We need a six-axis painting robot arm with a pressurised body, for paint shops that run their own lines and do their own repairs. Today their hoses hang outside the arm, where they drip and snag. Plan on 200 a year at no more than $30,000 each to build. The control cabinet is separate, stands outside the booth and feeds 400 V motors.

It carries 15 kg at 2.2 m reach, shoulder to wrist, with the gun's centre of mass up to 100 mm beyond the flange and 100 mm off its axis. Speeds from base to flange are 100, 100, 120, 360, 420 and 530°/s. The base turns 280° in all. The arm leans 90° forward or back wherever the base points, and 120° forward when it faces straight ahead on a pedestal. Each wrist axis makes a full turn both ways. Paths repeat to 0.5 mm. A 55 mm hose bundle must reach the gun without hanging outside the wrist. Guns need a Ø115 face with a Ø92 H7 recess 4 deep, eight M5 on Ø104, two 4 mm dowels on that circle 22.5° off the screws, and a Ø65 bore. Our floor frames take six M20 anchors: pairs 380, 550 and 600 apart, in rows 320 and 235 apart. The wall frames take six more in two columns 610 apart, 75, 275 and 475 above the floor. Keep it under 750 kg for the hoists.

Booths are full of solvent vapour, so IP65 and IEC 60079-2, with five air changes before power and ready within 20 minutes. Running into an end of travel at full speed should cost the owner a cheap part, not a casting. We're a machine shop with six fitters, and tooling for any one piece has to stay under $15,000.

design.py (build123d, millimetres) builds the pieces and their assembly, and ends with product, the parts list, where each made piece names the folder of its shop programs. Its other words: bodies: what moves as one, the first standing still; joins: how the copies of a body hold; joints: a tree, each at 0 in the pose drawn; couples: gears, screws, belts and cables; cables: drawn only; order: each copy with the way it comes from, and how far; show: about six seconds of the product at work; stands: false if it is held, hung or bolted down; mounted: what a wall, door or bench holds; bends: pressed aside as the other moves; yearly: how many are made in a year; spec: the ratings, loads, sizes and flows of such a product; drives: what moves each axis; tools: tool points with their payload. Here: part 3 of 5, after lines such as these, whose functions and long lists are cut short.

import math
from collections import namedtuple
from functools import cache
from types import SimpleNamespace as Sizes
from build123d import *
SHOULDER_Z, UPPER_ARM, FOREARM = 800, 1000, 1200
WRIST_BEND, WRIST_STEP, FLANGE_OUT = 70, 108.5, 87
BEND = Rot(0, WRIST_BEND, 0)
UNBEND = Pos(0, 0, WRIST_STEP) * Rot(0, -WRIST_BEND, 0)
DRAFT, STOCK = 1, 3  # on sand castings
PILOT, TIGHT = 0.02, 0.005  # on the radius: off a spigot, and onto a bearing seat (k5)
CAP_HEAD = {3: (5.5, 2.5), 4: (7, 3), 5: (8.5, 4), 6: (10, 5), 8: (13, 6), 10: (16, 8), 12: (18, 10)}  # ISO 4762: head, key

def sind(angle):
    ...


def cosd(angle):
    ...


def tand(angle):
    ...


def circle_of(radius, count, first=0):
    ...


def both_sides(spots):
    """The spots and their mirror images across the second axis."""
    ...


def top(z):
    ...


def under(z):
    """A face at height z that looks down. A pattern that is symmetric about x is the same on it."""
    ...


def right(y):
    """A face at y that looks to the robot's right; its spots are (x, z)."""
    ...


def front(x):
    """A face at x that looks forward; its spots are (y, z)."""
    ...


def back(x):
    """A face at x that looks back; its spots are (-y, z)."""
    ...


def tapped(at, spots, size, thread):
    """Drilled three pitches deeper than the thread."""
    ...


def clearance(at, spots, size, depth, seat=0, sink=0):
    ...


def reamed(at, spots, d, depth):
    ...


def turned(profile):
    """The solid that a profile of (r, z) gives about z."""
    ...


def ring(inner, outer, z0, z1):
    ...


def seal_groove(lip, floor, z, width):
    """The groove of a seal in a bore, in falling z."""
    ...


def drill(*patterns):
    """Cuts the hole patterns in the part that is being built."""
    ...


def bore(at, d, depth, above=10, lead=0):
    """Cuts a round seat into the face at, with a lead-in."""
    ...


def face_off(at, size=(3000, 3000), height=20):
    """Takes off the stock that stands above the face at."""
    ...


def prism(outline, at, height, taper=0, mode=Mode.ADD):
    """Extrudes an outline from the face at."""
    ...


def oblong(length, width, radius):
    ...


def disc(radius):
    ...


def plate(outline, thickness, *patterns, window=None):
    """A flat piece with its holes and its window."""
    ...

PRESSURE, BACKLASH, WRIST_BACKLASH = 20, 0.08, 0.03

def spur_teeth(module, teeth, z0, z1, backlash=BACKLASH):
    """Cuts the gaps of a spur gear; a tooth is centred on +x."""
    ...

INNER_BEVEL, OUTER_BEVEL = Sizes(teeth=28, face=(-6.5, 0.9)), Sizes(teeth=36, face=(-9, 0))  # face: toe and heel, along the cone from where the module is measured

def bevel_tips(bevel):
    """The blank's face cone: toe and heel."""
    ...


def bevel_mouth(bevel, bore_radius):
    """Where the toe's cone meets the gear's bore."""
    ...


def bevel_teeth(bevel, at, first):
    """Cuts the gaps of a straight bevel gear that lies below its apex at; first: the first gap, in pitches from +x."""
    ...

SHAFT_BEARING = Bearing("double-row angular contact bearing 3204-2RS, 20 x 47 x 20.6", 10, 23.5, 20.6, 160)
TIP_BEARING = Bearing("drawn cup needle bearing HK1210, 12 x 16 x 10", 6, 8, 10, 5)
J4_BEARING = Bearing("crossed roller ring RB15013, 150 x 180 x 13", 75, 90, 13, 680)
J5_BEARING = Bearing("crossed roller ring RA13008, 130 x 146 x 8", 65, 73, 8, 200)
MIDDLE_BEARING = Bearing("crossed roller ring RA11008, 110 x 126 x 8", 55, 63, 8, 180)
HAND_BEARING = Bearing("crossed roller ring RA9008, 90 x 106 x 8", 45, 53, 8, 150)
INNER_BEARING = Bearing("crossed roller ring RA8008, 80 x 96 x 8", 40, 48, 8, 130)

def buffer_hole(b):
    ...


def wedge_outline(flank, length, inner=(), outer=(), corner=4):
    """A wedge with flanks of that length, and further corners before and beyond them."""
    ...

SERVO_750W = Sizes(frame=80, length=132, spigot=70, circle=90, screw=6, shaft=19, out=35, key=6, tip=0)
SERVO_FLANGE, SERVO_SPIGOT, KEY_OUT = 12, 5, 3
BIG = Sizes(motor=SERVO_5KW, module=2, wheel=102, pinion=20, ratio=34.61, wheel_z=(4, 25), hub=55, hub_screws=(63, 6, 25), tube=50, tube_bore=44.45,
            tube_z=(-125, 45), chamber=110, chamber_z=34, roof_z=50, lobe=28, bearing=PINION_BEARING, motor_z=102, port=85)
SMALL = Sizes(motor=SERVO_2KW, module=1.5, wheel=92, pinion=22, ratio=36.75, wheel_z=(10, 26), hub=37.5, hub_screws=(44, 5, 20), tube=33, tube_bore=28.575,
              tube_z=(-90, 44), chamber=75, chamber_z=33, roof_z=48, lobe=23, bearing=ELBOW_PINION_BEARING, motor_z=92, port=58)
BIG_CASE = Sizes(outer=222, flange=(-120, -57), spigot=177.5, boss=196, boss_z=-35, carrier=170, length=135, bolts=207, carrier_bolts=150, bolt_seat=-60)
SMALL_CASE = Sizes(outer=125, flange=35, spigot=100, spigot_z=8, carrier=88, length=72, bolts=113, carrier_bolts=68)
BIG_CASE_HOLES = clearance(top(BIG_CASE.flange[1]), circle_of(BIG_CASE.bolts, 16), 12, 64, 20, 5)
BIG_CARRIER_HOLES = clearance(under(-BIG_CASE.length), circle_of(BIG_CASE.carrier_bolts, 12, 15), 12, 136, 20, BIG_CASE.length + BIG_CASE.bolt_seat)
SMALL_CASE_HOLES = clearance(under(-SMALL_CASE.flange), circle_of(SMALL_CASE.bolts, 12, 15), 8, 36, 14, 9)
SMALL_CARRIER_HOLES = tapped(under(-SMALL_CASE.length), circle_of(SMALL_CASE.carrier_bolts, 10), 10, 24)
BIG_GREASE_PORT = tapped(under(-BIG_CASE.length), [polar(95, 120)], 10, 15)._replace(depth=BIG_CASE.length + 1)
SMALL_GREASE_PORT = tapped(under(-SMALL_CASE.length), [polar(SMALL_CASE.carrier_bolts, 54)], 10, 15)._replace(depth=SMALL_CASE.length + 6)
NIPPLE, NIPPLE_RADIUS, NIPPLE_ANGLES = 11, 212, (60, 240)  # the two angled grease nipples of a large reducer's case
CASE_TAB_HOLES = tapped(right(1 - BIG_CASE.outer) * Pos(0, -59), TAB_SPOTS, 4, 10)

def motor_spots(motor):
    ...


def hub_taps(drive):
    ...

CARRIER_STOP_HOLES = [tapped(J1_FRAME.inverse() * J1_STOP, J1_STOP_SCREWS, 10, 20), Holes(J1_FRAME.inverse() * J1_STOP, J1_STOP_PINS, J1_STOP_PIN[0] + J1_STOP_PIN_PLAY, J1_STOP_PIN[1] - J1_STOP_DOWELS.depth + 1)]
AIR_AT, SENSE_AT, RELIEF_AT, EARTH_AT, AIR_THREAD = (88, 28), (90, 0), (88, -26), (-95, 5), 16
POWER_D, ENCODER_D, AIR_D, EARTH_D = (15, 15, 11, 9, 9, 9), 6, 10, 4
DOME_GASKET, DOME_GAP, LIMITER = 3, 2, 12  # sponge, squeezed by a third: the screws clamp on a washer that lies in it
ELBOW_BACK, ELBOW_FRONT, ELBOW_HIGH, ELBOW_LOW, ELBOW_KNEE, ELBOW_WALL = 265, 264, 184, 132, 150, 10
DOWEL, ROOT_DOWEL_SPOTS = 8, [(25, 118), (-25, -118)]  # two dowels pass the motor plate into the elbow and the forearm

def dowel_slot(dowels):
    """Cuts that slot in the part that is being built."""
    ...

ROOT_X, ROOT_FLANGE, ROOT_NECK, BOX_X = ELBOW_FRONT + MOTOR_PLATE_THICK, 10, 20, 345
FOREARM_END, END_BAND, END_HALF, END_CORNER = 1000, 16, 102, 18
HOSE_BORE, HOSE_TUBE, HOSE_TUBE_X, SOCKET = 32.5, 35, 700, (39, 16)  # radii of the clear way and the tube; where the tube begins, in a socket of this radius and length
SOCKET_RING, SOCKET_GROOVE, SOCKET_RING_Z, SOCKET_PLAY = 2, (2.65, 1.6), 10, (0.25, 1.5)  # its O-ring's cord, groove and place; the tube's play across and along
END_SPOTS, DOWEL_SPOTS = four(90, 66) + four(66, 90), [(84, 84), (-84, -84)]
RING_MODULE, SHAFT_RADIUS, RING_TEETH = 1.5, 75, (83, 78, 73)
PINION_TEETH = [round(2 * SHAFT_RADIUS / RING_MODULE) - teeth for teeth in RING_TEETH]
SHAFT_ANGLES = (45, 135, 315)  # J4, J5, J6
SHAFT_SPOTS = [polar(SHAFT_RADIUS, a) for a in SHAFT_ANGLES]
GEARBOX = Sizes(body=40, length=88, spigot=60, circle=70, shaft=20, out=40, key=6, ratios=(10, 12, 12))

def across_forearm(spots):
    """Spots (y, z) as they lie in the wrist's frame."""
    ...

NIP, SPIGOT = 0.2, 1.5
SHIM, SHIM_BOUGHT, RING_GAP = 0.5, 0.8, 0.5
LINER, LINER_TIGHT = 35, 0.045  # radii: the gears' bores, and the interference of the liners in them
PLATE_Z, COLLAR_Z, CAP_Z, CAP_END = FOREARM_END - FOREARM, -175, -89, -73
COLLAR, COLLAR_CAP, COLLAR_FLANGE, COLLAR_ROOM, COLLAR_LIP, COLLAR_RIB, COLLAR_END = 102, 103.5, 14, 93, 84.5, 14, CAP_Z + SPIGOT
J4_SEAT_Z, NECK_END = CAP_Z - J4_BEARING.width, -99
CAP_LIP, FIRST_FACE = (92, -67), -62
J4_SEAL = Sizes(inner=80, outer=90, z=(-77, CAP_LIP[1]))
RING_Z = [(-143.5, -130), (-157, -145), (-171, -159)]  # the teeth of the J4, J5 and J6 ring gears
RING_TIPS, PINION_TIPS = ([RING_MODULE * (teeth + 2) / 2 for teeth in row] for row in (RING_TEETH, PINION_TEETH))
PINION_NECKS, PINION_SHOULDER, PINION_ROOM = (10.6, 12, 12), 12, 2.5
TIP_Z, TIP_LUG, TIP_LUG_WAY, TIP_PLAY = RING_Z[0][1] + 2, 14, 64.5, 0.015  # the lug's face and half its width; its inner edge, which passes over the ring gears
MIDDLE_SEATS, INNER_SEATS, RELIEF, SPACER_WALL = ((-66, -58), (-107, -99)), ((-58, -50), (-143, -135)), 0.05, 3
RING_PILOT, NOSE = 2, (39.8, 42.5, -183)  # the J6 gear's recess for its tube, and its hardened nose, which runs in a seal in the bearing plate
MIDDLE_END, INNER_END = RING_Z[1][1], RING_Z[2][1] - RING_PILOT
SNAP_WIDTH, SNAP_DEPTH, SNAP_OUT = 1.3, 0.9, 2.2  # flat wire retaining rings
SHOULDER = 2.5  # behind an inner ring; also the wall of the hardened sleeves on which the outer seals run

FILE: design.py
SLEEVE_TIGHT, LIP_SEAL, LIP_GROOVE, LIP_PRESS, LIP_GAP = 0.02, 3, 3.15, 0.15, 0.3  # the lip seals are 3 x 3 and are folded into their grooves; their lips are sprung, and faced with PTFE against the solvents
FIRST, SECOND = Sizes(radius=75, end=78.3, bulge=2, room=66), Sizes(radius=62, end=62, bulge=5, room=48)  # the two elbows
J5_SEAT, J5_RIM_Z, J5_RING_END, J5_GAP, J5_SEAL_Z = (51, 59), 67, 70, 0.5, 66
J5_THREAD, J5_THREAD_PITCH, J5_THREAD_Z, SPANNER_NOTCH = 148, 1, 62, (6, 2)  # the flange's barrel lies over the J5 ring, so it is screwed in as a whole
BEVEL_FLANGE, IDLER_SEAT = (67.5, 46), (53, 61)
SECOND_START, SECOND_FLANGE = J5_SEAT[0] + NIP, (69, J5_RING_END + J5_GAP, 74)
J6_SEAT, J6_RING_END, J6_SEAL_Z, TOOL_FLANGE = (57.5, 65.5), 74.5, 71, 57.5
J6_RIM_Z, FLANGE_Z, FLANGE_RECESS, FLANGE_SPIGOT, ZERO_NOTCH = J6_SEAT[1] + SPIGOT, 75, (46, 4), 3, 3
FIRST_BORE, FIRST_WAY, SECOND_WAY = 60, 69.5, 50
TOE_CHAMFER = 1  # the inner bevels' toes lie inside the bend's inner corner
INNER_TOE, INNER_HEEL = (*bevel_tips(INNER_BEVEL)[0], TOE_CHAMFER), bevel_tips(INNER_BEVEL)[1]
OUTER_TOE, OUTER_HEEL = bevel_tips(OUTER_BEVEL)
OUTER_BORE = 45
INNER_MOUTH, OUTER_MOUTH = (*bevel_mouth(INNER_BEVEL, LINER), TOE_CHAMFER), bevel_mouth(OUTER_BEVEL, OUTER_BORE)
# A steel bend keeps the hoses from the teeth. It stands clear of them: each leg passes a seal in its gear, and runs in the socket of the next liner
BEND_LINER, BEND_LEG, BEND_PLAY, BEND_SEAL_Z = 34, 45, 0.1, 35
BEND_RADIUS = HOSE_BORE + 12  # of its centre line: the hoses slide over a round inner corner
BEND_START = BEND_RADIUS * tand(WRIST_BEND / 2)
CONTACT_COIL, CONTACT_GROOVE, CONTACT_Z, CONTACT_PRESS = 1.9, 2, 38.6, 0.2  # on the dry side of each seal a length of coiled spring earths the bend to its gear
LINER_START, LINER_SOCKET, INNER_LINER_END = 41, 4.6, -110
PLATE_BORES = ((NOSE[1] + LIP_GAP, NOSE[2] - 1), (BEND_LINER, NOSE[2] - 5))  # round the nose, and round the hose tube's end: radius, floor
PLATE_SEAL_Z, HOSE_TUBE_END = COLLAR_Z - 4.5, RING_Z[2][0] - 0.5
# A pinion's stub is pressed into its shaft and keyed: DIN 6885, 5 x 5 x 32
STUB, STUB_END, STUB_TIGHT, KEY, KEY_SEAT, KEYWAY = 8.5, -236, 0.015, (32, 5), 3, 2.3
DRIVE_TUBE = (12.7, 7.9375)
COUPLING = Sizes(radius=28, start=ROOT_X + 2, length=78, hub=30)
DRIVE_SHAFT_Z = (COUPLING.start + COUPLING.length - COUPLING.hub + 1 - FOREARM, COLLAR_Z - SHAFT_BEARING.width)
KEY_AT = front(STUB - KEY_SEAT) * Pos(0, (STUB_END + DRIVE_SHAFT_Z[1]) / 2) * Rot(0, 0, 90)
KEEPER, KEEPER_THICK, KEEPER_OUT = 15, 1.2, 29.5  # two large washers keep each shaft's bearing in the plate
WRIST_PIN, WRIST_PIN_LENGTH, WRIST_PIN_SEAT, GAUGE = 4, 12, 7, 3  # two dowels clock each gear and the flange; J4 and J5 are zeroed by a fork in two gauge holes
WRIST_PIN_SLIP = 0.03  # the piece that goes on over the dowels is reamed with the stock oversize reamer

END_SPOTS_W, DOWEL_SPOTS_W = across_forearm(END_SPOTS), across_forearm(DOWEL_SPOTS)
PLATE_HOLES = clearance(top(COLLAR_Z), END_SPOTS_W, 8, COLLAR_Z - PLATE_Z + 1)
PLATE_DOWELS = reamed(top(COLLAR_Z), DOWEL_SPOTS_W, DOWEL, COLLAR_Z - PLATE_Z + 1)
PLATE_LIP = 38
KEEPER_TAPS = tapped(top(COLLAR_Z), [(u + du, v + dv) for (u, v), a in zip(SHAFT_SPOTS, SHAFT_ANGLES) for du, dv in circle_of(KEEPER_OUT, 2, a + 90)], 5, 11)
COLLAR_HOLES = clearance(top(COLLAR_Z + COLLAR_FLANGE), END_SPOTS_W, 8, COLLAR_FLANGE + 1, 14, 2)
COLLAR_DOWELS = reamed(under(COLLAR_Z), [(u, -v) for u, v in DOWEL_SPOTS_W], DOWEL, 21)  # the dowels guide the wrist before its teeth meet
COLLAR_TAPS = tapped(top(COLLAR_END), circle_of(96.5, 12, 15), 4, 12)
TIP_SEAT_HOLE = reamed(under(TIP_Z), [(u, -v) for u, v in SHAFT_SPOTS[:1]], 2 * TIP_BEARING.outer, TIP_BEARING.width + 1)
COLLAR_PORTS = tapped(Pos(COLLAR + 1.5, 0, COLLAR_Z - STOCK) * Rot(0, -DRAFT, 0) * front(0), [(0, 42), (0, 63)], 5, 18)  # grease in and out
COLLAR_CAP_HOLES = clearance(top(CAP_END), COLLAR_TAPS.spots, 4, 17, 7.5, 4.5)
CAP_GAUGE, FIRST_GAUGES = reamed(back(-COLLAR_CAP), [(0, -80)], GAUGE, 4), [reamed(back(-88), [(0, -57)], GAUGE, 4), reamed(BEND * right(-FIRST.end), [(0, 55)], GAUGE, 2.5)]


def joint_holes(seat, through, radius, size, thread, count=12, sink=0, thick=12):
    """A circle of screws and two dowels: their holes in the face seat, and in the piece that is screwed on from the face through."""
    spots, pins = circle_of(radius, count, 180 / count), circle_of(radius, 2)
    return Sizes(taps=tapped(seat, spots, size, thread), seats=reamed(seat, pins, WRIST_PIN, WRIST_PIN_SEAT + 0.5),
                 holes=clearance(through, spots, size, thick + 1, CAP_HEAD[size][0] + 0.5 if sink else 0, sink), pins=reamed(through, pins, WRIST_PIN + WRIST_PIN_SLIP, thick + 1))


FLANGE_TURN = Rot(0, 0, 18)
J4_GEAR_JOINT = joint_holes(under(NECK_END), under(-110), 69, 5, 12, thick=11)
J5_GEAR_JOINT = joint_holes(under(MIDDLE_END), under(RING_Z[1][0]), 51.5, 3, 9, sink=3.3)
J6_GEAR_JOINT = joint_holes(under(INNER_END), under(RING_Z[2][0]), 36.5, 3, 7.5, sink=3.3, thick=10)
BEVEL_JOINT = joint_holes(under(SECOND_START), under(BEVEL_FLANGE[1]), 59.5, 4, 10.5, thick=5)
FLANGE_JOINT = joint_holes(top(FLANGE_Z - NIP) * FLANGE_TURN, top(FLANGE_OUT - FLANGE_RECESS[1]) * FLANGE_TURN, 40, 4, 10, 10, 4.5, 8)
J5_LOCK = tapped(BEND * Rot(0, 0, 15) * right(-FIRST.end), [(0, J5_THREAD_Z + 1.8)], 3, 7)  # a brass-tipped set screw bears on the J5 ring's thread and locks it
J6_RIM_TAPS = tapped(UNBEND * top(J6_RIM_Z), circle_of(57.5, 12, 15), 3, 7.5)
J6_RING_HOLES = clearance(top(J6_RING_END), J6_RIM_TAPS.spots, 3, 9, 6, 3.2)
TOOL_TAPS = tapped(top(FLANGE_OUT), circle_of(52, 8, 22.5), 5, 14)
TOOL_DOWELS = reamed(top(FLANGE_OUT), circle_of(52, 2, 45), 4, 6)
FIRST_PLUG = tapped(right(-76), [(0, -4)], 8, 14)
SECOND_PLUG, SECOND_DRAIN = tapped(right(-SECOND.radius), [(-19, 117)], 6, 16), tapped(UNBEND * front(SECOND.radius + 0.3), [(0, 46)], 6, 17)
ZERO_LUG, ZERO_LUG_FACE = (20, 26, 4), right(-72) * Pos(0, 84)  # on the second elbow, with J5's gauge hole and the tapping for the fork
SECOND_GAUGE, LUG_TAP = reamed(ZERO_LUG_FACE, [(0, -8)], GAUGE, 4), tapped(ZERO_LUG_FACE, [(0, 5)], 4, 8)


def snap_groove(seat, z):
    """The groove of a retaining ring behind a bearing's inner ring, in rising z."""
    return [(seat, z - SNAP_WIDTH), (seat - SNAP_DEPTH, z - SNAP_WIDTH), (seat - SNAP_DEPTH, z), (seat, z)]


def journals(bearing, seats, end):
    """The outside of a tube from its end to the shoulder of its front bearing, relieved beside the seats."""
    ((z0, z1), (z2, z3)), seat, relief = seats, bearing.inner + TIGHT, bearing.inner - RELIEF
    return [(relief, end, 0.5), (relief, z2 - 1), (seat, z2), (seat, z3), (relief, z3 + 1), (relief, z0 - 4), (seat, z0 - 3), *snap_groove(seat, z0), (seat, z1)]


def bend_grooves(apex, way):
    """The grooves of a bend's seal and contact spring in a gear that lies from its apex toward way, in falling z."""
    seal = seal_groove(LINER, BEND_LINER + LIP_SEAL, apex + way * BEND_SEAL_Z, LIP_GROOVE)
    contact = seal_groove(LINER, BEND_LINER - CONTACT_PRESS + CONTACT_COIL, apex + way * CONTACT_Z, CONTACT_GROOVE)
    return contact + seal if way > 0 else seal + contact


def presser_bore(land, seal_z, nose, z):
    """The bore of a ring that holds a seal and presses an outer ring at z, in falling z; it stands clear of the inner ring."""
    return [*seal_groove(land + LIP_GAP, land + LIP_SEAL, seal_z, LIP_GROOVE), (land + LIP_GAP, z + 0.6), (nose, z + 0.6), (nose, z)]


def behind(point):
    return point[0], -point[1], *point[2:]


def beyond(point):
    """The point at the idler's other end."""
    return point[0], WRIST_STEP - point[1], *point[2:]


J4_SLEEVE = Sizes(seat=J4_SEAL.inner - SHOULDER, z=(J4_SEAL.z[0] - 3, FIRST_FACE))
J5_SLEEVE, J6_SLEEVE = Sizes(seat=J5_BEARING.inner, z=(J5_SEAT[1], SECOND_FLANGE[1])), Sizes(seat=HAND_BEARING.inner, z=(J6_SEAT[1], FLANGE_Z))
J5_LAND, J6_LAND = J5_SLEEVE.seat + SHOULDER, J6_SLEEVE.seat + SHOULDER
COLLAR_CAP_PROFILE = [(85, CAP_Z), (J4_BEARING.outer - PILOT, CAP_Z, 0.3), (J4_BEARING.outer - PILOT, COLLAR_END + NIP), (COLLAR_CAP, COLLAR_END + NIP, 0.5), (COLLAR_CAP, CAP_END, 1.5),
                      (CAP_LIP[0], CAP_END), (*CAP_LIP, 0.5), (J4_SEAL.outer, CAP_LIP[1], 0.5), (J4_SEAL.outer, J4_SEAL.z[0]), (85, J4_SEAL.z[0])]
J4_GEAR_BORE, J5_GEAR_BORE = 56, 41.5
J4_GEAR_PROFILE = [(J4_GEAR_BORE, RING_Z[0][0], 0.5), (RING_TIPS[0], RING_Z[0][0], 0.5), (RING_TIPS[0], RING_Z[0][1]), (59.8, RING_Z[0][1]), (59.8, -113), (RING_TIPS[0], -113), (RING_TIPS[0], -110),
                   (79, -110, 0.5), (79, J4_SEAT_Z), (J4_BEARING.inner - PILOT, J4_SEAT_Z), (J4_BEARING.inner - PILOT, NECK_END - NIP, 0.5), (MIDDLE_BEARING.outer, NECK_END - NIP, 0.5),
                   (MIDDLE_BEARING.outer, MIDDLE_SEATS[1][0] - SHIM), (60, MIDDLE_SEATS[1][0] - SHIM), (60, -108.5), (J4_GEAR_BORE, -108.5)]
J5_GEAR_PROFILE = [(J5_GEAR_BORE, RING_Z[1][0], 0.5), (RING_TIPS[1], RING_Z[1][0], 0.5), (RING_TIPS[1], MIDDLE_END, 0.5), (INNER_BEARING.outer - PILOT, MIDDLE_END),
                   (INNER_BEARING.outer - PILOT, INNER_SEATS[1][0] - SHIM, 0.3), (OUTER_BORE, INNER_SEATS[1][0] - SHIM), (OUTER_BORE, MIDDLE_END), (J5_GEAR_BORE, MIDDLE_END)]
INNER_PILOT = INNER_BEARING.inner - RELIEF + PILOT
J6_GEAR_PROFILE = [(HOSE_BORE, RING_Z[2][0], 0.5), (NOSE[0], RING_Z[2][0]), (NOSE[0], NOSE[2], 0.3), (*NOSE[1:], 1), (NOSE[1], RING_Z[2][0]), (RING_TIPS[2], RING_Z[2][0], 0.5),
                   (RING_TIPS[2], RING_Z[2][1], 0.5), (INNER_PILOT, RING_Z[2][1], 0.3), (INNER_PILOT, INNER_END), (HOSE_BORE, INNER_END)]
MIDDLE_SHOULDER = (MIDDLE_BEARING.inner + SHOULDER, MIDDLE_SEATS[0][1])
MIDDLE_PROFILE = [(INNER_BEARING.outer, MIDDLE_END, 0.5), *journals(MIDDLE_BEARING, MIDDLE_SEATS, MIDDLE_END), MIDDLE_SHOULDER, (MIDDLE_SHOULDER[0], MIDDLE_SHOULDER[1] + 3, 0.5),
                  (OUTER_HEEL[0], MIDDLE_SHOULDER[1] + 3), behind(OUTER_HEEL), behind(OUTER_TOE), behind(OUTER_MOUTH), (OUTER_BORE, INNER_SEATS[0][1] + SHIM), (INNER_BEARING.outer, INNER_SEATS[0][1] + SHIM)]
INNER_PROFILE = [(HOSE_BORE, INNER_END, 0.3), *journals(INNER_BEARING, INNER_SEATS, INNER_END), (INNER_HEEL[0], INNER_SEATS[0][1], 0.5), behind(INNER_HEEL), behind(INNER_TOE), behind(INNER_MOUTH),
                 *bend_grooves(0, -1), (LINER, INNER_LINER_END), (HOSE_BORE, INNER_LINER_END)]
J5_BEVEL_PROFILE = [OUTER_MOUTH, OUTER_TOE, OUTER_HEEL, (OUTER_HEEL[0], BEVEL_FLANGE[1]), (*BEVEL_FLANGE, 0.5), (BEVEL_FLANGE[0], J5_SEAT[0]), (HAND_BEARING.outer - PILOT, J5_SEAT[0]),
                    (HAND_BEARING.outer - PILOT, IDLER_SEAT[0] - SHIM, 0.3), (SECOND_WAY, IDLER_SEAT[0] - SHIM), (SECOND_WAY, BEVEL_FLANGE[1]), (OUTER_BORE, BEVEL_FLANGE[1])]
HAND_JOURNAL, HAND_SHOULDER = HAND_BEARING.inner + TIGHT, HAND_BEARING.inner + SHOULDER
IDLER_PROFILE = [INNER_MOUTH, INNER_TOE, INNER_HEEL, (INNER_HEEL[0], IDLER_SEAT[0] - 4.2), (HAND_JOURNAL, IDLER_SEAT[0] - 3.5), *snap_groove(HAND_JOURNAL, IDLER_SEAT[0]),
                 (HAND_JOURNAL, IDLER_SEAT[1]), (HAND_SHOULDER, IDLER_SEAT[1]), (HAND_SHOULDER, IDLER_SEAT[1] + 3, 0.5), (INNER_HEEL[0], IDLER_SEAT[1] + 3),
                 beyond(INNER_HEEL), beyond(INNER_TOE), beyond(INNER_MOUTH), *bend_grooves(WRIST_STEP, -1), *bend_grooves(0, 1)]
HUB_PROFILE = [INNER_MOUTH, INNER_TOE, INNER_HEEL, (INNER_HEEL[0], J6_SEAT[0] - 4), (HAND_SHOULDER, J6_SEAT[0] - 4, 0.5), (HAND_SHOULDER, J6_SEAT[0]), (HAND_JOURNAL, J6_SEAT[0]),
               (HAND_JOURNAL, FLANGE_Z - NIP, 0.5), (LINER, FLANGE_Z - NIP, 0.5), *bend_grooves(0, 1)]
J5_RING_BODY, J5_RING_FACE = J5_BEARING.outer - PILOT, J5_RIM_Z + RING_GAP
J5_RING_PROFILE = [(J5_RING_BODY, J5_SEAT[1], 0.3), (J5_RING_BODY, J5_THREAD_Z - 1), (J5_THREAD / 2, J5_THREAD_Z), (J5_THREAD / 2, J5_RING_FACE - 1.6), (J5_RING_BODY, J5_RING_FACE - 1.6),
                   (J5_RING_BODY, J5_RING_FACE), (FIRST.end, J5_RING_FACE), (FIRST.end, J5_RING_END, 0.5), (J5_LAND + LIP_GAP, J5_RING_END), *presser_bore(J5_LAND, J5_SEAL_Z, 70, J5_SEAT[1])]
J6_RING_PROFILE = [(HAND_BEARING.outer - PILOT, J6_SEAT[1], 0.3), (HAND_BEARING.outer - PILOT, J6_RIM_Z + RING_GAP), (SECOND.radius, J6_RIM_Z + RING_GAP, 0.5), (SECOND.radius, J6_RING_END, 0.5),
                   (J6_LAND + LIP_GAP, J6_RING_END), *presser_bore(J6_LAND, J6_SEAL_Z, SECOND_WAY, J6_SEAT[1])]
FLANGE_PROFILE = [(HOSE_BORE, FLANGE_Z - FLANGE_SPIGOT), (LINER - PILOT, FLANGE_Z - FLANGE_SPIGOT, 0.5), (LINER - PILOT, FLANGE_Z), (TOOL_FLANGE, FLANGE_Z, 0.5), (TOOL_FLANGE, FLANGE_OUT, 0.5),
                  (FLANGE_RECESS[0], FLANGE_OUT, 0.5), (FLANGE_RECESS[0], FLANGE_OUT - FLANGE_RECESS[1]), (HOSE_BORE, FLANGE_OUT - FLANGE_RECESS[1], 1)]
HOSE_TUBE_PROFILE = [(HOSE_BORE, HOSE_TUBE_X + SOCKET_PLAY[1] - FOREARM, 0.5), (HOSE_TUBE, HOSE_TUBE_X + SOCKET_PLAY[1] - FOREARM, 1), (HOSE_TUBE, PLATE_BORES[1][1]),
                     (BEND_LINER + LINER_TIGHT, PLATE_BORES[1][1]), (BEND_LINER + LINER_TIGHT, HOSE_TUBE_END, 0.4), (HOSE_BORE, HOSE_TUBE_END, 0.4)]
DRIVE_SHAFT_PROFILE = [(DRIVE_TUBE[1], DRIVE_SHAFT_Z[0]), (DRIVE_TUBE[0], DRIVE_SHAFT_Z[0], 1), (DRIVE_TUBE[0], DRIVE_SHAFT_Z[1], 0.3), (STUB, DRIVE_SHAFT_Z[1], 0.5),
                       (STUB, STUB_END - 2), (DRIVE_TUBE[1], STUB_END - 2)]


def liner_profile(length, sockets):
    """It begins with a socket for a bend's leg, and may end with another."""
    socket, outer = BEND_LINER + BEND_PLAY, LINER + LINER_TIGHT
    end = [(socket, length, 0.2), (socket, length - LINER_SOCKET), (HOSE_BORE, length - LINER_SOCKET)] if sockets == 2 else [(HOSE_BORE, length, 0.4)]
    return [(HOSE_BORE, LINER_SOCKET), (socket, LINER_SOCKET), (socket, 0, 0.2), (outer, 0, 0.3), (outer, length, 0.3), *end]


LINER_PROFILES = (liner_profile(-INNER_LINER_END - LINER_START, 1), liner_profile(WRIST_STEP - 2 * LINER_START, 2), liner_profile(FLANGE_Z - FLANGE_SPIGOT - NIP - LINER_START, 1))


def sleeve_profile(sleeve):
    (z0, z1), inner, outer = sleeve.z, sleeve.seat - SLEEVE_TIGHT, sleeve.seat + SHOULDER
    return [(inner, z0, 0.3), (outer, z0, 0.5), (outer, z1, 0.5), (inner, z1, 0.3)]


def spacer_profile(bearing, seats):
    inner, outer, z0, z1 = bearing.outer - SPACER_WALL, bearing.outer - 0.05, seats[1][1], seats[0][0]
    return [(inner, z0), (outer, z0, 0.3), (outer, z1, 0.3), (inner, z1)]


def wrist_pinion_span(k):
    return RING_Z[k][0] - 1, RING_Z[k][1] + 1


def wrist_pinion_profile(k):
    (z0, z1), seat = wrist_pinion_span(k), SHAFT_BEARING.inner + TIGHT
    neck = [(PINION_SHOULDER, COLLAR_Z + 3), (PINION_NECKS[k], COLLAR_Z + 3)] if PINION_NECKS[k] < PINION_SHOULDER else []
    journal, end = TIP_BEARING.inner - TIP_PLAY, TIP_Z + TIP_BEARING.width
    tip = [(0, z1)] if k else [(journal, z1), (journal, end, 1), (0, end)]
    return [(0, STUB_END), (STUB + STUB_TIGHT, STUB_END, 1), (STUB + STUB_TIGHT, DRIVE_SHAFT_Z[1] + 0.5), (seat, DRIVE_SHAFT_Z[1] + 0.5, 0.5), (seat, COLLAR_Z), (PINION_SHOULDER, COLLAR_Z),
            *neck, (PINION_NECKS[k], z0), (PINION_TIPS[k], z0, 0.5), (PINION_TIPS[k], z1, 0.5), *tip]


def key_outline():
    return oblong(*KEY, KEY[1] / 2)


def wrist_pinion(k):
    z0, z1 = wrist_pinion_span(k)
    with BuildPart() as part:
        add(turned(wrist_pinion_profile(k)))
        spur_teeth(RING_MODULE, PINION_TEETH[k], z0 - 1, z1 + 1, WRIST_BACKLASH)
        prism(key_outline(), KEY_AT, KEY_SEAT + 1, mode=Mode.SUBTRACT)
    return part.part


def make_j4_pinion():
    return wrist_pinion(0)


def make_j5_pinion():
    return wrist_pinion(1)


def make_j6_pinion():
    return wrist_pinion(2)


def make_drive_shaft():
    with BuildPart() as part:
        add(turned(DRIVE_SHAFT_PROFILE))
        with Locations(top(STUB_END)):
            Box(STUB + KEYWAY, KEY[1], DRIVE_SHAFT_Z[1] - STUB_END, align=(Align.MIN, Align.CENTER, Align.MIN), mode=Mode.SUBTRACT)
    return part.part


def end_outline():
    return oblong(2 * END_HALF, 2 * END_HALF, END_CORNER)


def make_bearing_plate():
    with BuildPart() as part:
        prism(end_outline(), top(PLATE_Z), COLLAR_Z - PLATE_Z)
        (way, floor), (seat, stop) = PLATE_BORES
        add(turned([(0, COLLAR_Z), (way + 0.5, COLLAR_Z), (way, COLLAR_Z - 0.5), *seal_groove(way, NOSE[1] + LIP_SEAL, PLATE_SEAL_Z, LIP_GROOVE), (way, floor), (seat, floor), (seat, stop), (0, stop)]), mode=Mode.SUBTRACT)
        bore(under(PLATE_Z), 2 * (HOSE_TUBE + SOCKET_PLAY[0]), stop - PLATE_Z, 1, 1)
        for u, v in SHAFT_SPOTS:
            bore(Pos(u, v, COLLAR_Z), 2 * SHAFT_BEARING.outer, SHAFT_BEARING.width, 1, 0.5)
            bore(Pos(u, v, COLLAR_Z), PLATE_LIP, COLLAR_Z - PLATE_Z + 1)
        drill(PLATE_HOLES, PLATE_DOWELS, KEEPER_TAPS)
    return part.part


@cache
def collar_outside():
    rear, shoulder = COLLAR_Z - STOCK, COLLAR_Z + COLLAR_FLANGE
    with BuildPart() as part:
        prism(end_outline(), top(rear), shoulder - rear, DRAFT)
        prism(disc(COLLAR + 1.5), top(rear), COLLAR_END + STOCK - rear, DRAFT)
        for angle in range(45, 360, 90):  # gussets to the corners
            with BuildPart(mode=Mode.PRIVATE) as rib:
                prism(oblong(50, COLLAR_RIB + 4, 4), Rot(0, 0, angle) * Pos(108, 0, shoulder - 1), 64, 3)
                face_off(Rot(0, 0, angle) * Pos(132, 0, shoulder) * Rot(0, 63, 0), height=60)
            add(rib.part)
    return part.part


@cache
def collar_room():
    with BuildPart() as part:
        add(turned([(0, COLLAR_Z - STOCK - 1), (COLLAR_ROOM + 1, COLLAR_Z - STOCK - 1), (COLLAR_ROOM, -118), (COLLAR_LIP, -112), (COLLAR_LIP, COLLAR_END + STOCK + 1), (0, COLLAR_END + STOCK + 1)]))
        lug = wedge_outline(Pos(TIP_LUG, SHAFT_RADIUS - TIP_LUG / 4), 1.5 * TIP_LUG, outer=[(2 * TIP_LUG, COLLAR_ROOM + 2)])
        prism(lug, Rot(0, 0, SHAFT_ANGLES[0] - 90) * top(TIP_Z - 2), TIP_BEARING.width + 7, mode=Mode.SUBTRACT)
        prism(disc(COLLAR_LIP), top(TIP_Z + TIP_BEARING.width), 10)
    return part.part


def pinion_pockets():
    """Room in the collar for the J4, J5 and J6 pinions: place, diameter and depth."""
    floors = [TIP_Z, *[wrist_pinion_span(k)[1] + PINION_ROOM for k in (1, 2)]]
    return [(Pos(*spot) * under(COLLAR_Z), 2 * (tip + PINION_ROOM), floor - COLLAR_Z) for spot, tip, floor in zip(SHAFT_SPOTS, PINION_TIPS, floors)]


def make_wrist_collar():
    with BuildPart() as part:
        add(collar_outside())
        add(collar_room(), mode=Mode.SUBTRACT)
        face_off(under(COLLAR_Z))
        face_off(top(COLLAR_END))
        bore(top(COLLAR_END), 2 * J4_BEARING.outer, COLLAR_END - J4_SEAT_Z, 1, 0.5)
        for pocket in pinion_pockets():
            bore(*pocket)
        bore(under(TIP_Z), 2 * TIP_LUG_WAY, TIP_BEARING.width + 1)
        drill(COLLAR_HOLES, COLLAR_DOWELS, COLLAR_TAPS, COLLAR_PORTS, TIP_SEAT_HOLE)
        dowel_slot(COLLAR_DOWELS)
    return part.part


def make_collar_cap():
    with BuildPart() as part:
        add(turned(COLLAR_CAP_PROFILE))
        drill(COLLAR_CAP_HOLES, CAP_GAUGE)
    return part.part


def ring_gear(profile, k, joint):
    with BuildPart() as part:
        add(turned(profile))
        spur_teeth(RING_MODULE, RING_TEETH[k], RING_Z[k][0] - 1, RING_Z[k][1] + 1, WRIST_BACKLASH)
        drill(joint.holes, joint.pins)
    return part.part


def make_j4_gear():
    return ring_gear(J4_GEAR_PROFILE, 0, J4_GEAR_JOINT)


def make_j5_gear():
    return ring_gear(J5_GEAR_PROFILE, 1, J5_GEAR_JOINT)


def make_j6_gear():
    return ring_gear(J6_GEAR_PROFILE, 2, J6_GEAR_JOINT)


def make_middle_tube():
    with BuildPart() as part:
        add(turned(MIDDLE_PROFILE))
        bevel_teeth(OUTER_BEVEL, top(0), 0.5)
        drill(J5_GEAR_JOINT.taps, J5_GEAR_JOINT.seats)
    return part.part


def make_inner_tube():
    with BuildPart() as part:
        add(turned(INNER_PROFILE))
        bevel_teeth(INNER_BEVEL, top(0), 0.5)
        drill(J6_GEAR_JOINT.taps, J6_GEAR_JOINT.seats)
    return part.part


def make_j5_bevel():
    with BuildPart() as part:
        add(turned(J5_BEVEL_PROFILE))
        bevel_teeth(OUTER_BEVEL, under(0), 0)
        drill(BEVEL_JOINT.holes, BEVEL_JOINT.pins)
    return part.part


def make_idler():
    with BuildPart() as part:
        add(turned(IDLER_PROFILE))
        bevel_teeth(INNER_BEVEL, under(0), 0)
        bevel_teeth(INNER_BEVEL, top(WRIST_STEP), 0)
    return part.part


def make_output_hub():
    with BuildPart() as part:
        add(turned(HUB_PROFILE))
        bevel_teeth(INNER_BEVEL, under(0), 0.5)
        drill(FLANGE_JOINT.taps, FLANGE_JOINT.seats)
    return part.part


def rim_notches(radius, width, depth, angles):
    """Round-bottomed notches in a rim."""
    return [Rot(0, 0, a) * Pos(radius - depth + width, 0) * oblong(2 * width, width, width / 2) for a in angles]


SPANNER_NOTCHES = rim_notches(FIRST.end, *SPANNER_NOTCH, range(45, 360, 90))
RING_MARK, FLANGE_MARK = (rim_notches(radius, 2 * ZERO_NOTCH, ZERO_NOTCH, [0]) for radius in (SECOND.radius, TOOL_FLANGE))  # in line at J6's zero; round, not a vee


def notched_ring(profile, notches, *patterns):
    with BuildPart() as part:
        add(turned(profile))
        for notch in notches:
            prism(notch, top(0), FLANGE_OUT, mode=Mode.SUBTRACT)
        drill(*patterns)
    return part.part


def make_j5_ring():
    return notched_ring(J5_RING_PROFILE, SPANNER_NOTCHES)


def make_j6_ring():
    return notched_ring(J6_RING_PROFILE, RING_MARK, J6_RING_HOLES)


def make_tool_flange():
    return notched_ring(FLANGE_PROFILE, FLANGE_MARK, FLANGE_JOINT.holes, FLANGE_JOINT.pins, TOOL_TAPS, TOOL_DOWELS)


def make_j4_sleeve():
    return turned(sleeve_profile(J4_SLEEVE))


def make_j5_sleeve():
    return turned(sleeve_profile(J5_SLEEVE))


def make_j6_sleeve():
    return turned(sleeve_profile(J6_SLEEVE))


def make_middle_spacer():
    return turned(spacer_profile(MIDDLE_BEARING, MIDDLE_SEATS))


def make_inner_spacer():
    return turned(spacer_profile(INNER_BEARING, INNER_SEATS))


def make_inner_liner():
    return turned(LINER_PROFILES[0])


def make_idler_liner():
    return turned(LINER_PROFILES[1])


def make_hub_liner():
    return turned(LINER_PROFILES[2])

def make_hose_tube():
    return turned(HOSE_TUBE_PROFILE)


MITRE = Plane((0, 0, 0), z_dir=(sind(WRIST_BEND / 2), 0, cosd(WRIST_BEND / 2)))


def bend_solid(*leg):
    """Two straight legs and the arc between them; leg: the outside (r, z) of one, from its end on."""
    radius = leg[-1][0]
    with BuildPart() as part:
        add(turned([(0, leg[0][1]), *leg, (radius, -BEND_START), (0, -BEND_START)]))
        mirror(about=MITRE)
        with BuildSketch(top(-BEND_START)):
            Circle(radius)
        revolve(axis=Axis((BEND_RADIUS, 0, -BEND_START), (0, 1, 0)), revolution_arc=WRIST_BEND)
    return part.part


def make_bend_liner():
    """Its bend keeps it from turning with the gears."""
    with BuildPart() as part:
        add(bend_solid((BEND_LINER - 0.4, -BEND_LEG), (BEND_LINER, 1.5 - BEND_LEG)))
        add(bend_solid((HOSE_BORE, -BEND_LEG - 1)), mode=Mode.SUBTRACT)
    return part.part


def bend_start(radius):
    """How far before the crossing of its axes an elbow of that radius begins to bend."""
    return (radius + 1) * tand(WRIST_BEND / 2)


def bend_body(inside, first, last, bulge):
    """An elbow that comes along z and leaves toward +x: sections fan about the inner corner of the radius inside, grow from first to last, and swell outward in the middle."""
    sections = []
    for k in range(9):
        swell, radius = bulge * sind(180 * k / 8) ** 2 / 2, first + (last - first) * k / 8
        at = Pos(inside + 1, 0, -bend_start(inside)) * Rot(0, WRIST_BEND * k / 8, 0) * Pos(-inside - 1 - swell, 0)
        sections.append(Wire([Edge.make_ellipse(radius + swell + 0.001, radius)]).moved(at))
    return Solid.make_loft(sections)


SECOND_BEND = top(WRIST_STEP) * Rot(0, 0, 180)
FIRST_FLANGE = [(0, NECK_END - 3), (80, NECK_END - 2), (80.5, FIRST_FACE - 3), (88, FIRST_FACE - 2), (88, -53, 1.5), (76, -49), (70, -44), (0, -44)]
FIRST_WAY_Z, FIRST_BORE_Z, THREAD_RELIEF = BEVEL_FLANGE[1] - 6, -45, (J5_THREAD / 2 + 0.2, J5_THREAD_Z - 1.6)
FIRST_RIM_PROFILE = [(0, J5_RIM_Z), (J5_THREAD / 2, J5_RIM_Z), (J5_THREAD / 2, J5_THREAD_Z), (THREAD_RELIEF[0], J5_THREAD_Z), THREAD_RELIEF, (J5_BEARING.outer, THREAD_RELIEF[1], 0.3),
                     (J5_BEARING.outer, J5_SEAT[0] - SHIM), (FIRST_WAY, J5_SEAT[0] - SHIM), (FIRST_WAY, FIRST_WAY_Z), (0, FIRST_WAY_Z)]  # what is turned out of the J5 end


@cache
def first_elbow_outside():
    start = bend_start(FIRST.end)
    with BuildPart() as part:
        add(bend_body(FIRST.end, FIRST.radius, FIRST.end - 0.3, FIRST.bulge))
        add(turned(FIRST_FLANGE))
        with Locations(BEND):
            add(turned([(0, start - 12), (72, start - 11), (FIRST.end, start - 4), (FIRST.end, J5_RIM_Z + 2), (0, J5_RIM_Z + 5)]))
    return part.part


@cache
def first_elbow_room():
    start = bend_start(FIRST.radius)
    with BuildPart() as part:
        add(bend_body(FIRST.radius, FIRST.room, FIRST.room, FIRST.bulge))
        prism(disc(FIRST_BORE - STOCK), top(NECK_END - 4), -NECK_END + 6 - start)
        prism(disc(FIRST_WAY - STOCK), BEND * top(start - 2), J5_RIM_Z + 8 - start)
    return part.part


def make_first_elbow():
    with BuildPart() as part:
        add(first_elbow_outside())
        add(first_elbow_room(), mode=Mode.SUBTRACT)
        add(turned([(0, NECK_END), (J4_BEARING.inner + TIGHT, NECK_END, 0.5), (J4_BEARING.inner + TIGHT, CAP_Z), (J4_SLEEVE.seat + TIGHT, CAP_Z, 0.5), (J4_SLEEVE.seat + TIGHT, FIRST_FACE),
                    (110, FIRST_FACE), (110, -120), (0, -120)]), mode=Mode.SUBTRACT)
        bore(under(NECK_END), 2 * FIRST_BORE, FIRST_BORE_Z - NECK_END, 1)
        bore(under(NECK_END), 2 * MIDDLE_BEARING.outer, MIDDLE_SEATS[0][1] + SHIM - NECK_END, 1, 0.5)
        bore(BEND * top(J5_RIM_Z), 2 * FIRST.end + 4, 0)
        with Locations(BEND):
            add(turned(FIRST_RIM_PROFILE), mode=Mode.SUBTRACT)
        drill(J4_GEAR_JOINT.taps, J4_GEAR_JOINT.seats, J5_LOCK, FIRST_PLUG, *FIRST_GAUGES)
    return part.part


@cache
def second_elbow_outside():
    start, (flange, face, back_z) = bend_start(SECOND.radius), SECOND_FLANGE
    with BuildPart() as part:
        with Locations(SECOND_BEND):
            add(bend_body(SECOND.radius, SECOND.radius, SECOND.radius, SECOND.bulge))
        add(turned([(0, SECOND_START - 4), (flange - 1, SECOND_START - 2), (flange, face - 1), (flange, back_z), (SECOND.radius - 4, back_z + 6), (0, back_z + 6)]))
        with Locations(UNBEND):
            add(turned([(0, start - 3), (SECOND.radius - 1, start - 3), (SECOND.radius + 0.3, start + 1), (SECOND.radius + 0.3, J6_RIM_Z + 2), (0, J6_RIM_Z + 4)]))
        prism(oblong(*ZERO_LUG), ZERO_LUG_FACE, -18, -3)
    return part.part


@cache
def second_elbow_room():
    start = bend_start(SECOND.radius)
    with BuildPart() as part:
        with Locations(SECOND_BEND):
            add(bend_body(SECOND.radius, SECOND.room, SECOND.room, SECOND.bulge))
        prism(disc(SECOND.room - 1), top(SECOND_START - 5), WRIST_STEP - start - SECOND_START + 7)
        prism(disc(SECOND.room - 1), UNBEND * top(start - 2), J6_RIM_Z + 7 - start)
    return part.part


def make_second_elbow():
    journal, face = J5_BEARING.inner + TIGHT, SECOND_FLANGE[1]
    with BuildPart() as part:
        add(second_elbow_outside())
        add(second_elbow_room(), mode=Mode.SUBTRACT)
        add(turned([(0, SECOND_START), (journal, SECOND_START, 0.5), (journal, face), (90, face), (90, 30), (0, 30)]), mode=Mode.SUBTRACT)
        bore(under(SECOND_START), 2 * HAND_BEARING.outer, IDLER_SEAT[1] + SHIM - SECOND_START, 1, 0.5)
        bore(under(SECOND_START), 2 * SECOND_WAY, 18)
        bore(UNBEND * top(J6_RIM_Z), 2 * SECOND.radius + 6, 0)
        bore(UNBEND * top(J6_RIM_Z), 2 * HAND_BEARING.outer, J6_RIM_Z - J6_SEAT[0] + SHIM, 1, 0.5)
        bore(UNBEND * top(J6_RIM_Z), 2 * SECOND_WAY, 24)
        drill(J6_RIM_TAPS, BEVEL_JOINT.taps, BEVEL_JOINT.seats, SECOND_PLUG, SECOND_DRAIN, SECOND_GAUGE, LUG_TAP)
    return part.part


# ---------------------------------------------------------------- bought parts
RUN = 0.05  # between the parts of a bought unit that turn in each other
SOCKET_OUT = 14


@cache
def make_cap_screw(size, length):
    head, key = CAP_HEAD[size]
    with BuildPart() as part:
        add(turned([(0, -length), (size / 2, -length, 0.1 * size), (size / 2, 0), (head / 2, 0), (head / 2, size, 0.1 * size), (0, size)]))
        with BuildSketch(top(size)):
            RegularPolygon(key / 2, 6, major_radius=False)
        extrude(amount=-0.55 * size, mode=Mode.SUBTRACT)
    return part.part


@cache
def make_plug(size, length):
    with BuildPart() as part:
        add(turned([(0, -length), (size / 2, -length, 0.1 * size), (size / 2, 0, 0.05 * size), (0, 0)]))
        with BuildSketch():
            RegularPolygon(size / 4, 6, major_radius=False)
        extrude(amount=-0.5 * length, mode=Mode.SUBTRACT)
    return part.part


def make_dowel(d, length):
    return turned([(0, 0), (d / 2, 0, 0.1 * d), (d / 2, length, 0.1 * d), (0, length)])


def make_o_ring(inside, cord):
    with BuildPart() as part:
        Torus((inside + cord) / 2, cord / 2)
    return part.part


def make_contact_spring():
    """A cut length of coil, laid round in its groove with a gap between its ends."""
    with BuildPart() as part:
        add(make_o_ring(2 * (BEND_LINER - CONTACT_PRESS), CONTACT_COIL))
        Box(2 * BEND_LINER, 2, 2 * CONTACT_COIL, align=(Align.MIN, Align.CENTER, Align.CENTER), mode=Mode.SUBTRACT)
    return part.part


def make_inner_ring(b):
    r, w = b.inner + 0.45 * (b.outer - b.inner), b.width
    return turned([(b.inner, 0, 0.3), (r, 0), (r, w / 4), (r + w / 4, w / 2), (r, 3 * w / 4), (r, w), (b.inner, w, 0.3)])


def make_outer_ring(b):
    r, lip, w = b.inner + 0.45 * (b.outer - b.inner) + RUN, b.inner + 0.62 * (b.outer - b.inner), b.width
    return turned([(lip, 0), (b.outer, 0, 0.3), (b.outer, w, 0.3), (lip, w), (lip, w - 0.5), (r, w - 0.5), (r, 3 * w / 4), (r + w / 4, w / 2), (r, w / 4), (r, 0.5), (lip, 0.5)])


def make_snap_ring(bearing):
    seat = bearing.inner + TIGHT
    with BuildPart() as part:
        add(turned(ring(seat - SNAP_DEPTH, seat + SNAP_OUT, 0.05 - SNAP_WIDTH, -0.05)))
        Box(2 * seat, 5, 4, align=(Align.MIN, Align.CENTER, Align.CENTER), mode=Mode.SUBTRACT)
    return part.part


def make_shim(bearing):
    return turned(ring(bearing.outer - SPACER_WALL, bearing.outer - 0.1, 0, SHIM))


def make_lip_seal(land):
    """A thin U whose spring presses its lips on the land and on the groove's floor; it opens toward +z."""
    floor, z = land + LIP_SEAL, LIP_SEAL / 2
    return turned([(land + 0.3, -z), (floor, -z), (floor, z), (floor - 0.6, z), (floor - 0.7, 1 - z), (land + 1, 1 - z), (land + 0.6, z), (land, z), (land - LIP_PRESS, z - 0.5)])


def make_key():
    return plate(oblong(KEY[0] - 0.2, KEY[1] - 0.02, KEY[1] / 2), KEY[1])


def make_keeper():
    return turned(ring(2.65, KEEPER / 2, 0, KEEPER_THICK))


def make_shaft_seal(s):
    """It opens toward -z."""
    (z0, z1), step = s.z, (s.outer - s.inner) / 5
    return turned([(s.outer, z0), (s.outer, z1, 0.5), (s.inner + step, z1), (s.inner - 0.2, z1 - 2), (s.inner - 0.2, z1 - 3), (s.inner + step, z0 + 2), (s.inner + 1.75 * step, z0 + 2),
                   (s.inner + 1.75 * step, z1 - 2), (s.outer - step, z1 - 2), (s.outer - step, z0)])


def make_needle_bearing(b):
    return turned([(b.inner, 0), (b.outer, 0, 0.3), (b.outer, b.width, 0.3), (b.inner, b.width)])


def make_buffer(b):
    return plate(oblong(b.long, b.wide, 2), b.thick, buffer_hole(b))


def socket_spots(motor):
    """Power with brake, and encoder."""
    return [(0, -0.2 * motor.frame), (0, 0.2 * motor.frame)]


def rotor_profile(motor, gap):
    """Shaft, magnets, brake disc and encoder disc; with a gap, their room in the housing."""
    r, long = motor.shaft / 2 + gap, motor.length
    profile = [(0, -motor.out), (r, -motor.out, 0.5)]
    for radius, z0, z1 in ((0.25, 0.12, 0.56), (0.33, 0.68, 0.71), (0.2, 0.88, 0.9)):
        big = radius * motor.frame + 10 * gap
        profile += [(r, z0 * long - gap), (big, z0 * long - gap), (big, z1 * long + gap), (r, z1 * long + gap)]
    return [*profile[:-1], (0, profile[-1][1])]


def make_servo_housing(motor):
    flat = min(motor.frame / 2, (motor.circle - CAP_HEAD[motor.screw][0]) / 2 - 1.5)
    with BuildPart() as part:
        prism(oblong(motor.frame, motor.frame, 0.12 * motor.frame), top(0), SERVO_FLANGE)
        prism(disc(motor.spigot / 2 - PILOT), top(0), -SERVO_SPIGOT)
        with BuildSketch(top(SERVO_FLANGE)):  # stator
            RegularPolygon(flat, 8, major_radius=False, rotation=22.5)
        extrude(amount=0.62 * motor.length - SERVO_FLANGE)
        add(turned([(0, 0.62 * motor.length), (flat - 1, 0.62 * motor.length), (flat - 1, 0.82 * motor.length, 2),  # brake
                    (flat - 5, 0.82 * motor.length), (flat - 5, motor.length, 3), (0, motor.length)]))  # encoder
        for (u, v), radius in zip(socket_spots(motor), (0.11 * motor.frame, 7)):
            prism(disc(radius), Pos(u, v, motor.length), SOCKET_OUT)
        add(turned(rotor_profile(motor, RUN)), mode=Mode.SUBTRACT)
        drill(clearance(top(SERVO_FLANGE), motor_spots(motor), motor.screw, SERVO_FLANGE + 1))
    return part.part


def shaft_tap(motor):
    return tapped(under(-motor.out), [(0, 0)], motor.tip, 24)


def make_servo_rotor(motor):
    with BuildPart() as part:
        add(turned([(max(r - 0.01, 0), *rest) for r, *rest in rotor_profile(motor, 0)]))
        prism(oblong(motor.out - 16, motor.key - 0.02, motor.key / 2), front(motor.shaft / 2 - 2) * Pos(0, -motor.out / 2 - 1) * Rot(0, 0, 90), KEY_OUT + 2)
        if motor.tip:
            drill(shaft_tap(motor))
    return part.part


def keyed_ring(radius, z0, z1, way, gap=0):
    """The side of a ring from z0 to z1, with the rib or groove by which it runs on its neighbour."""
    middle, r = (z0 + z1) / 2, radius + gap
    return [(r, z0), (r, middle - 6 - gap * way), (r + 3 * way, middle - 3 - gap * way), (r + 3 * way, middle + 3 + gap * way), (r, middle + 6 + gap * way), (r, z1)]


def make_reducer_case():
    c = BIG_CASE
    with BuildPart() as part:
        add(turned([(c.spigot - PILOT, -c.length, 1), (c.spigot - PILOT, c.flange[0]), (c.outer, c.flange[0], 1), (c.outer, c.flange[1], 2), (c.boss, c.flange[1]),
                    (c.boss - 6, c.boss_z), *keyed_ring(c.carrier, -c.length, c.boss_z, 1, RUN)[::-1]]))
        face_off(CASE_TAB_HOLES.at, (60, 200), 5)
        for angle in NIPPLE_ANGLES:
            foot = Rot(0, 0, angle) * Pos(NIPPLE_RADIUS, 0, c.flange[1])
            prism(oblong(NIPPLE, NIPPLE, 2), foot, NIPPLE)
            prism(disc(3), foot * front(0) * Pos(0, NIPPLE / 2), c.outer - NIPPLE_RADIUS)
        drill(BIG_CASE_HOLES, CASE_TAB_HOLES)
    return part.part


def make_reducer_carrier():
    c = BIG_CASE
    with BuildPart() as part:
        add(turned([(BIG.tube_bore, -c.length, 1), *keyed_ring(c.carrier - PILOT, -c.length, c.boss_z, 1), (c.carrier - PILOT, 0, 1), *keyed_ring(72, -44, 0, 1, RUN)[::-1],
                    (BIG.tube, -44), (BIG.tube, BIG.tube_z[0]), (BIG.tube_bore, BIG.tube_z[0])]))
        drill(BIG_CARRIER_HOLES, BIG_GREASE_PORT, *CARRIER_STOP_HOLES)
    return part.part


def reducer_input(drive, radius, z0, z1):
    with BuildPart() as part:
        add(turned([(drive.tube + 1, z0), *keyed_ring(radius, z0, z1, 1), (radius, drive.wheel_z[0]), (drive.hub - PILOT, drive.wheel_z[0]),
                    (drive.hub - PILOT, drive.wheel_z[0] + 8, 0.5), (drive.tube + 1, drive.wheel_z[0] + 8)]))
        drill(hub_taps(drive))
    return part.part


def make_reducer_input():
    return reducer_input(BIG, 72, -43.9, -0.1)


def make_elbow_reducer_case():
    c = SMALL_CASE
    with BuildPart() as part:
        add(turned([(c.outer, -c.flange, 1), (c.outer, 0, 1), (c.spigot - PILOT, 0), (c.spigot - PILOT, c.spigot_z, 1), *keyed_ring(c.carrier, -c.flange, c.spigot_z, 1, RUN)[::-1]]))
        drill(SMALL_CASE_HOLES)
    return part.part


def make_elbow_reducer_carrier():
    c = SMALL_CASE
    with BuildPart() as part:
        add(turned([(SMALL.tube, -c.length, 1), (c.carrier - PILOT, -c.length, 1), *keyed_ring(c.carrier - PILOT, -c.flange, c.spigot_z, 1)[:-1], (c.carrier - PILOT, 5),
                    *keyed_ring(51, -25, 5, 1, RUN)[::-1], (SMALL.tube, -25)]))
        drill(SMALL_CARRIER_HOLES, SMALL_GREASE_PORT)
    return part.part


def make_elbow_reducer_input():
    return reducer_input(SMALL, 51, -24.9, 4.9)


# The planetary gearbox of a wrist drive: z = 0 on the motor plate, the output toward +z
GEARBOX_TAPS = tapped(top(0), circle_of(GEARBOX.circle / 2, 4, 45), 6, 12)
GEARBOX_MOTOR_TAPS = tapped(under(-GEARBOX.length), motor_spots(SERVO_750W), 6, 12)
GEARBOX_SPLIT = -48


def gearbox_output_profile(gap):
    r = GEARBOX.shaft / 2 - 0.01 + gap
    return [(0, GEARBOX_SPLIT - gap), (24 + gap, GEARBOX_SPLIT - gap), (24 + gap, -14 + gap), (r, -14 + gap), (r, GEARBOX.out + 4, 0.5), (0, GEARBOX.out + 4)]


def gearbox_input_profile(gap):
    z = -GEARBOX.length + SERVO_SPIGOT + 1
    return [(0, z), (17 + gap, z), *keyed_ring(17, z + 2, GEARBOX_SPLIT - 2, 1, gap), (17 + gap, GEARBOX_SPLIT - 0.5 + 10 * gap), (0, GEARBOX_SPLIT - 0.5 + 10 * gap)]


def make_gearbox_housing():
    with BuildPart() as part:
        prism(disc(GEARBOX.body), top(0), -GEARBOX.length)
        prism(oblong(SERVO_750W.frame, SERVO_750W.frame, 10), top(-GEARBOX.length), 18)
        prism(disc(GEARBOX.spigot / 2 - PILOT), top(0), 3)
        bore(under(-GEARBOX.length), SERVO_750W.spigot, SERVO_SPIGOT + 1, 1)
        add([turned(gearbox_output_profile(RUN)), turned(gearbox_input_profile(RUN))], mode=Mode.SUBTRACT)
        drill(GEARBOX_TAPS, GEARBOX_MOTOR_TAPS)
    return part.part


def make_gearbox_input():
    with BuildPart() as part:
        add(turned(gearbox_input_profile(0)))
        bore(under(-GEARBOX.length), SERVO_750W.shaft, SERVO_750W.out + 1, 0)
        with Locations(top(-GEARBOX.length)):
            Box(SERVO_750W.shaft / 2 + KEY_OUT + 0.2, SERVO_750W.key, SERVO_750W.out + 1, align=(Align.MIN, Align.CENTER, Align.MIN), mode=Mode.SUBTRACT)
    return part.part


def make_gearbox_output():
    with BuildPart() as part:
        add(turned(gearbox_output_profile(0)))
        prism(oblong(22, GEARBOX.key - 0.02, GEARBOX.key / 2), front(GEARBOX.shaft / 2 - 2) * Pos(0, GEARBOX.out - 9) * Rot(0, 0, 90), 4.5)
    return part.part


def make_coupling():
    """A jaw coupling in the wrist's frame, its spider preloaded: keyed on the gearbox, clamped on the drive shaft."""
    z0, r, hub = COUPLING.start - FOREARM, COUPLING.radius, COUPLING.hub
    z1, stop = z0 + COUPLING.length, DRIVE_SHAFT_Z[0]
    with BuildPart() as part:
        add(turned([(GEARBOX.shaft / 2, z0, 0.5), (r, z0, 1), (r, z0 + hub), (r - 1, z0 + hub), (r - 1, z1 - hub), (r, z1 - hub), (r, z1, 1),
                    (DRIVE_TUBE[0], z1, 1), (DRIVE_TUBE[0], stop), (GEARBOX.shaft / 2, stop)]))
        with Locations(top(z0)):
            Box(GEARBOX.shaft / 2 + 2.8, GEARBOX.key, GEARBOX.out + 4 + ELBOW_FRONT - COUPLING.start, align=(Align.MIN, Align.CENTER, Align.MIN), mode=Mode.SUBTRACT)
        for z, inside in ((z0, GEARBOX.shaft / 2), (z1 - 20, DRIVE_TUBE[0])):  # the slits of its two clamp hubs
            with Locations((-inside + 1, 0, z)):
                Box(r, 1.5, 20, align=(Align.MAX, Align.CENTER, Align.MIN), mode=Mode.SUBTRACT)
    return part.part


def hexagon(across_flats, z, height):
    with BuildSketch() as sketch:
        RegularPolygon(across_flats / 2, 6, major_radius=False)
    prism(sketch.sketch, top(z), height)


CONNECTOR_BACK, NUT_FLATS = 26, {12: 15, 16: 19, 25: 30, 50: 60}
STUD_BACK, STUD_COLLAR, STUD_FRONT, M6_WASHER, M6_NUT = 24, 5, 16, 1.6, 5.2  # the earth stud's long end carries the bar, or the arm's lug, under a washer and a nut
EARTH_BAR, EARTH_WAYS = (12, 64, 10), both_sides([(v, 0) for v in (10, 16, 22, 28)])  # a way each for the incoming earth, the six motors and the arm
LUG_THICK, LUG_BARREL = 1, (11, 14)  # the ring lug's barrel: how far from the stud, and how high
AIR_FITTING = Sizes(thread=AIR_THREAD, flats=19, length=30, tail=24, way=AIR_D - 2)  # lengths before and behind the plate's face
SENSING_FITTING = Sizes(thread=8, flats=11, length=24, tail=16, way=4)
RELIEF_VALVE = Sizes(thread=AIR_THREAD, flats=22, length=42, tail=14, way=11)
FLOW_SWITCH = Sizes(radius=13, length=52, gland=(40, 21))  # its gland: how far along, and how far out


def make_connector(thread, flange, barrel, flats, length):
    """A round connector; its thread passes the plate."""
    r = thread / 2
    with BuildPart() as part:
        add(turned([(0, -CONNECTOR_BACK), (r - 2, -CONNECTOR_BACK), (r - 2, -16), (r, -16, 0.8), (r, 0), (flange, 0), (flange, 0.15 * length, 1), (barrel, 0.15 * length), (barrel, length, 1),
                    (0.8 * barrel, length), (0.8 * barrel, 0.7 * length), (0, 0.7 * length)]))
        hexagon(flats - 4, 0.15 * length, 0.15 * length)
        hexagon(flats, 0.5 * length, 0.2 * length)
    return part.part


def make_lock_nut(thread):
    with BuildPart() as part:
        hexagon(NUT_FLATS[thread], 0, 5)
        bore(top(5), thread, 5)
    return part.part


def make_fitting(f):
    """A push-in bulkhead fitting or valve."""
    r, body, end = f.thread / 2, f.flats / 2 - 1, min(f.tail - 1, 13)
    with BuildPart() as part:
        add(turned([(0, -f.tail), (r - 1.2, -f.tail), (r - 1.2, -end), (r, -end, 0.5), (r, 0), (body, 0), (body, f.length, 1), (0, f.length)]))
        hexagon(f.flats, 0, 7)
        bore(top(f.length), f.way, f.length + f.tail)
    return part.part


def make_flow_switch():
    """It is screwed on the exhaust valve's tail, so that all the air that leaves passes it."""
    s = FLOW_SWITCH
    with BuildPart() as part:
        prism(disc(s.radius), top(0), s.length)
        prism(disc(4), back(0) * Pos(0, s.gland[0]), s.gland[1])
        bore(under(0), AIR_THREAD, 10)
        bore(under(0), RELIEF_VALVE.way, s.length)
    return part.part


TEE_LENGTH, TEE_BRANCH = 38, (16, 22)  # the branch: its height and reach


def make_purge_tee():
    """A push-in tee on a blind stud: the tube goes in at its top, and the air leaves by the branch."""
    with BuildPart() as part:
        add(turned([(0, -6), (3, -6, 0.5), (3, 0), (8, 0), (8, TEE_LENGTH, 1), (0, TEE_LENGTH)]))
        hexagon(17, 0, 6)
        prism(disc(7), front(0) * Pos(0, TEE_BRANCH[0]), TEE_BRANCH[1])
        bore(top(TEE_LENGTH), AIR_D - 1.5, TEE_LENGTH - 10)
        bore(front(TEE_BRANCH[1]) * Pos(0, TEE_BRANCH[0]), AIR_D - 1, TEE_BRANCH[1] - 1)
    return part.part


def make_limiter():
    return turned(ring(3.2, LIMITER / 2, 0, DOME_GAP))
